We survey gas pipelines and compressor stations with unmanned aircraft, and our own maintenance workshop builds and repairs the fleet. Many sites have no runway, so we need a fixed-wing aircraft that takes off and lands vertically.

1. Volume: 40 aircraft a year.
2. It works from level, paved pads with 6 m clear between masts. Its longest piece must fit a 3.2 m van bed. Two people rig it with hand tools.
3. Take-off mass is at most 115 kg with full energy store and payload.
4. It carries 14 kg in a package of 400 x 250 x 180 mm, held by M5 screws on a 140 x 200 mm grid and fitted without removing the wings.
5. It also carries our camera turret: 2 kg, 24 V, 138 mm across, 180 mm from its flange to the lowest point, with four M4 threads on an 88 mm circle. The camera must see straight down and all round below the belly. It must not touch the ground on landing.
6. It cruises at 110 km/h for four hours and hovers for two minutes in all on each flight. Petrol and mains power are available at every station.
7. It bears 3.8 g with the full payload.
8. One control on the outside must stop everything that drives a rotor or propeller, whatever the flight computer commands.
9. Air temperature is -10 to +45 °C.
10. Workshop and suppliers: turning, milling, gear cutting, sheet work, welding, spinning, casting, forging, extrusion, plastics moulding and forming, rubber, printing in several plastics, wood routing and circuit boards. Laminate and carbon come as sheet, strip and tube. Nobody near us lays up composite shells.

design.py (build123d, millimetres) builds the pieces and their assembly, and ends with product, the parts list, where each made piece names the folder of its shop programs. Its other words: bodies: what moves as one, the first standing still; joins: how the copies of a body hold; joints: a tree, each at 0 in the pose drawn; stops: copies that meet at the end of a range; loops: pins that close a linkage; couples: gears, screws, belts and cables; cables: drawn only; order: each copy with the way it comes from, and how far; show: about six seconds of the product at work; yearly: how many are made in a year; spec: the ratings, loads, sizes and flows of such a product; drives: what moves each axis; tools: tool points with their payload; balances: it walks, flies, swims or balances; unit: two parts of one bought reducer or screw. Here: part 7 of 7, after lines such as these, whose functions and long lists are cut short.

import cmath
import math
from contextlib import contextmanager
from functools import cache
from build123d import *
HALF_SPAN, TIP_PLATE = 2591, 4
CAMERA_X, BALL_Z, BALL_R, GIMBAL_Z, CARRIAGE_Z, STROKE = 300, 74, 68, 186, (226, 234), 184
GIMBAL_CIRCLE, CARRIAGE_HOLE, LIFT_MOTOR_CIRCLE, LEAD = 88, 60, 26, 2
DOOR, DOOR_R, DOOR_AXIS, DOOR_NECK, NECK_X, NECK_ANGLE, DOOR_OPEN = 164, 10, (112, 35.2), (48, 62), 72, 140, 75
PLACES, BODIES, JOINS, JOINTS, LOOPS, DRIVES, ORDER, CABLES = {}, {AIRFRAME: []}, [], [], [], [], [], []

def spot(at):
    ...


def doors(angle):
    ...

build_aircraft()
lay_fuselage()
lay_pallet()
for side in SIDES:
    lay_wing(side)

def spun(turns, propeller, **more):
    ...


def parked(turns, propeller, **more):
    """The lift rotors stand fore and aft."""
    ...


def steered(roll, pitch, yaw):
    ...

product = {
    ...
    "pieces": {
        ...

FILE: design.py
        "Cap screw M5x16 with high-temperature thread lock": {"bought": "ISO4762 M5x16"},
        "Cap screw M5x50 with thread lock": {"bought": "ISO4762 M5x50"},
        "Cap screw M5x50 with nylon patch": {"bought": "ISO4762 M5x50"},
        "Cap screw M6x35 with nylon patch": {"bought": "ISO4762 M6x35"},
        "Cap screw M6x120 with thread lock": {"bought": "ISO4762 M6x120"},
        "Cap screw M8x45 with nylon patch": {"bought": "ISO4762 M8x45"},
        "Cap screw M8x70 with nylon patch": {"bought": "ISO4762 M8x70"},
        "Countersunk screw M4x20": {"bought": "ISO10642 M4x20"},
        "Dome nut M10 with thread lock": {"bought": "DIN1587 M10"},
        "Lock nut M3": {"bought": "ISO10511 M3"},
        "Lock nut M4": {"bought": "ISO10511 M4"},
        "Lock nut M8": {"bought": "ISO10511 M8"},
        "Tapping screw 2.9x9.5": {"bought": "TAPPING 2.9x9.5"},
        "Tapping screw 2.9x13": {"bought": "TAPPING 2.9x13"},
        "Tapping screw 2.9x19": {"bought": "TAPPING 2.9x19"},
        "Thin nut M6": {"bought": "ISO4035 M6"},
        "Washer M4": {"bought": "ISO7089 M4"},
        "Washer M6": {"bought": "ISO7089 M6"},
        "Washer M8": {"bought": "ISO7089 M8"},
        "Countersunk screw M3x6 with thread lock": {"bought": "ISO10642 M3x6"},
        "Countersunk screw M3x10 with nylon patch": {"bought": "ISO10642 M3x10"},
        "Insert M4": {"bought": "INSERT M4x8"},
        "Insert M6": {"bought": "INSERT M6x12"},
        "Clinch nut M3": {"bought": "CLINCH M3"},
        "Pushrod 62": {"bought": "ROD M3x62"},
        "Pushrod 92": {"bought": "ROD M3x92"},
        "Wing pin": {"bought": "ISO2338 8x24"},
        "Drive pin": {"bought": "ISO2338 3x16"},
        "Door pin": {"bought": "ISO2338 4x20"},
        "Cross pin": {"bought": "ISO2338 4x30"},
    },
    "bodies": BODIES,
    "joins": JOINS,
    "joints": JOINTS,
    "loops": LOOPS,
    "stops": [{"joint": "camera lift", "at": 0, "between": ["Guide bush-1", "Stop collar-1"]}, {"joint": "camera lift", "at": STROKE, "between": ["Guide bush-1", "Lift base-1"]}],
    "couples": [{"follows": "lead screw", "drive": "camera lift", "ratio": 360 / LEAD, "between": ["Lead screw-1", "Lead nut-1"], "unit": True}],
    "drives": DRIVES,
    "tools": [{"on": "Payload floor-1", "at": spot(Pos(-200, 0, 100)), "payload_kg": 14}],
    "balances": True,
    # Lift, 52 V: each motor has its own pack, 250 A fuse, bridge in the boom's arming plug and 300 A controller; 110 A in hover, 250 A for seconds. Supply and phases are 10 mm2 silicone wire.
    #   With the plug out, a charger reaches each pack's plus, minus and data lead in the socket. The phases are gripped in the pod's neck and part at bullet plugs behind it; the Hall sensor's lead lies with them
    # Lift enable, 24 V 80 mA: from the bus through a fuse of its own, the stop button's third contact and two poles of each root plug to the enable inputs of all four controllers (12 to 30 V, 20 mA each).
    #   That input feeds a controller's gate drivers, so the button, or an open lead, takes the torque off the rotors whatever the autopilot sends. With the button released they stay off until they are armed anew.
    # Avionics, 24 V, 6 A mean and 17 A with all servos at their peak: the regulator, and the backup battery by the master switch, each feed the bus through a fuse and diodes of their own.
    #   Autopilot, transponder, pallet, throttle servo, each wing (aileron servo) and each tail servo has its own fuse.
    #   One CAN pair joins the flight controls, regulator and lift controllers, another the pallet; at 500 kbit/s a branch may be 5.5 m long, and all of them 27 m.
    # Engine, 24 V 1 A: ignition, fuel pump and shut-off valve through a fuse, the board's normally open relay, which the autopilot holds in, and one contact of the stop button.
    #   Its second contact feeds the starter contactor's coil from the throttle's fuse. So the button stops the engine, shuts the fuel off and parts the starter from the battery, whatever feeds the bus.
    # Starter, 22 V 80 A for seconds, on 6 mm2 from the backup battery through the contactor: the regulator cranks the engine by the generator's three phases once the aircraft hovers,
    #   and parks and holds the propeller level by the Hall sensor before it lands.
    # The autopilot feeds radio and GNSS receiver; the video unit feeds gimbal, both door servos, lift motor with its encoder and both limit switches, and its antenna sends through the pallet's shell.
    # Fuel: vent valve, outer tank, inner tank, root coupling, check valve, header tank, shut-off valve, pump, carburettor. The check valves keep the wings apart, and each wing
    #   has its own filler ahead of its valve; the vent holds 20 mbar, 270 mm of petrol, so that a low wing does not overflow. Air data: a total and a static hose from each probe to the autopilot.
    "cables": CABLES,
    "order": ORDER,
    "show": [
        {**spun(3, 1, throttle=10), "seconds": 1.2, "steady": True},  # hover
        {**parked(5, 4, throttle=80, **steered(0, 15, 0)), "seconds": 1, "steady": True},  # onto the wing
        {**parked(5, 7, **steered(20, -15, 25), **doors(DOOR_OPEN)), "seconds": 1, "steady": True},
        {**parked(5, 10, **steered(-20, 10, -25), **{"camera lift": STROKE}), "seconds": 1, "steady": True},
        {**parked(5, 13, **steered(0, 0, 0), **{"camera pan": 200, "camera tilt": 60}), "seconds": 1, "steady": True},
        {**parked(5, 16, throttle=30, **{"camera pan": 360, "camera tilt": 0, "camera lift": 0}), "seconds": 1, "steady": True},
        {**spun(7, 18, **doors(0)), "seconds": 0.8, "steady": True},  # back to the hover
    ],
    "spec": {"grams": 71000, "size": [None, 2 * HALF_SPAN, None], "volts": 24,
             "loads": [{"on": "Motor plate-1", "newtons": 400, "way": [0, 0, 1]}, {"on": "Payload floor-1", "newtons": 520, "way": [0, 0, -1]}]},
}
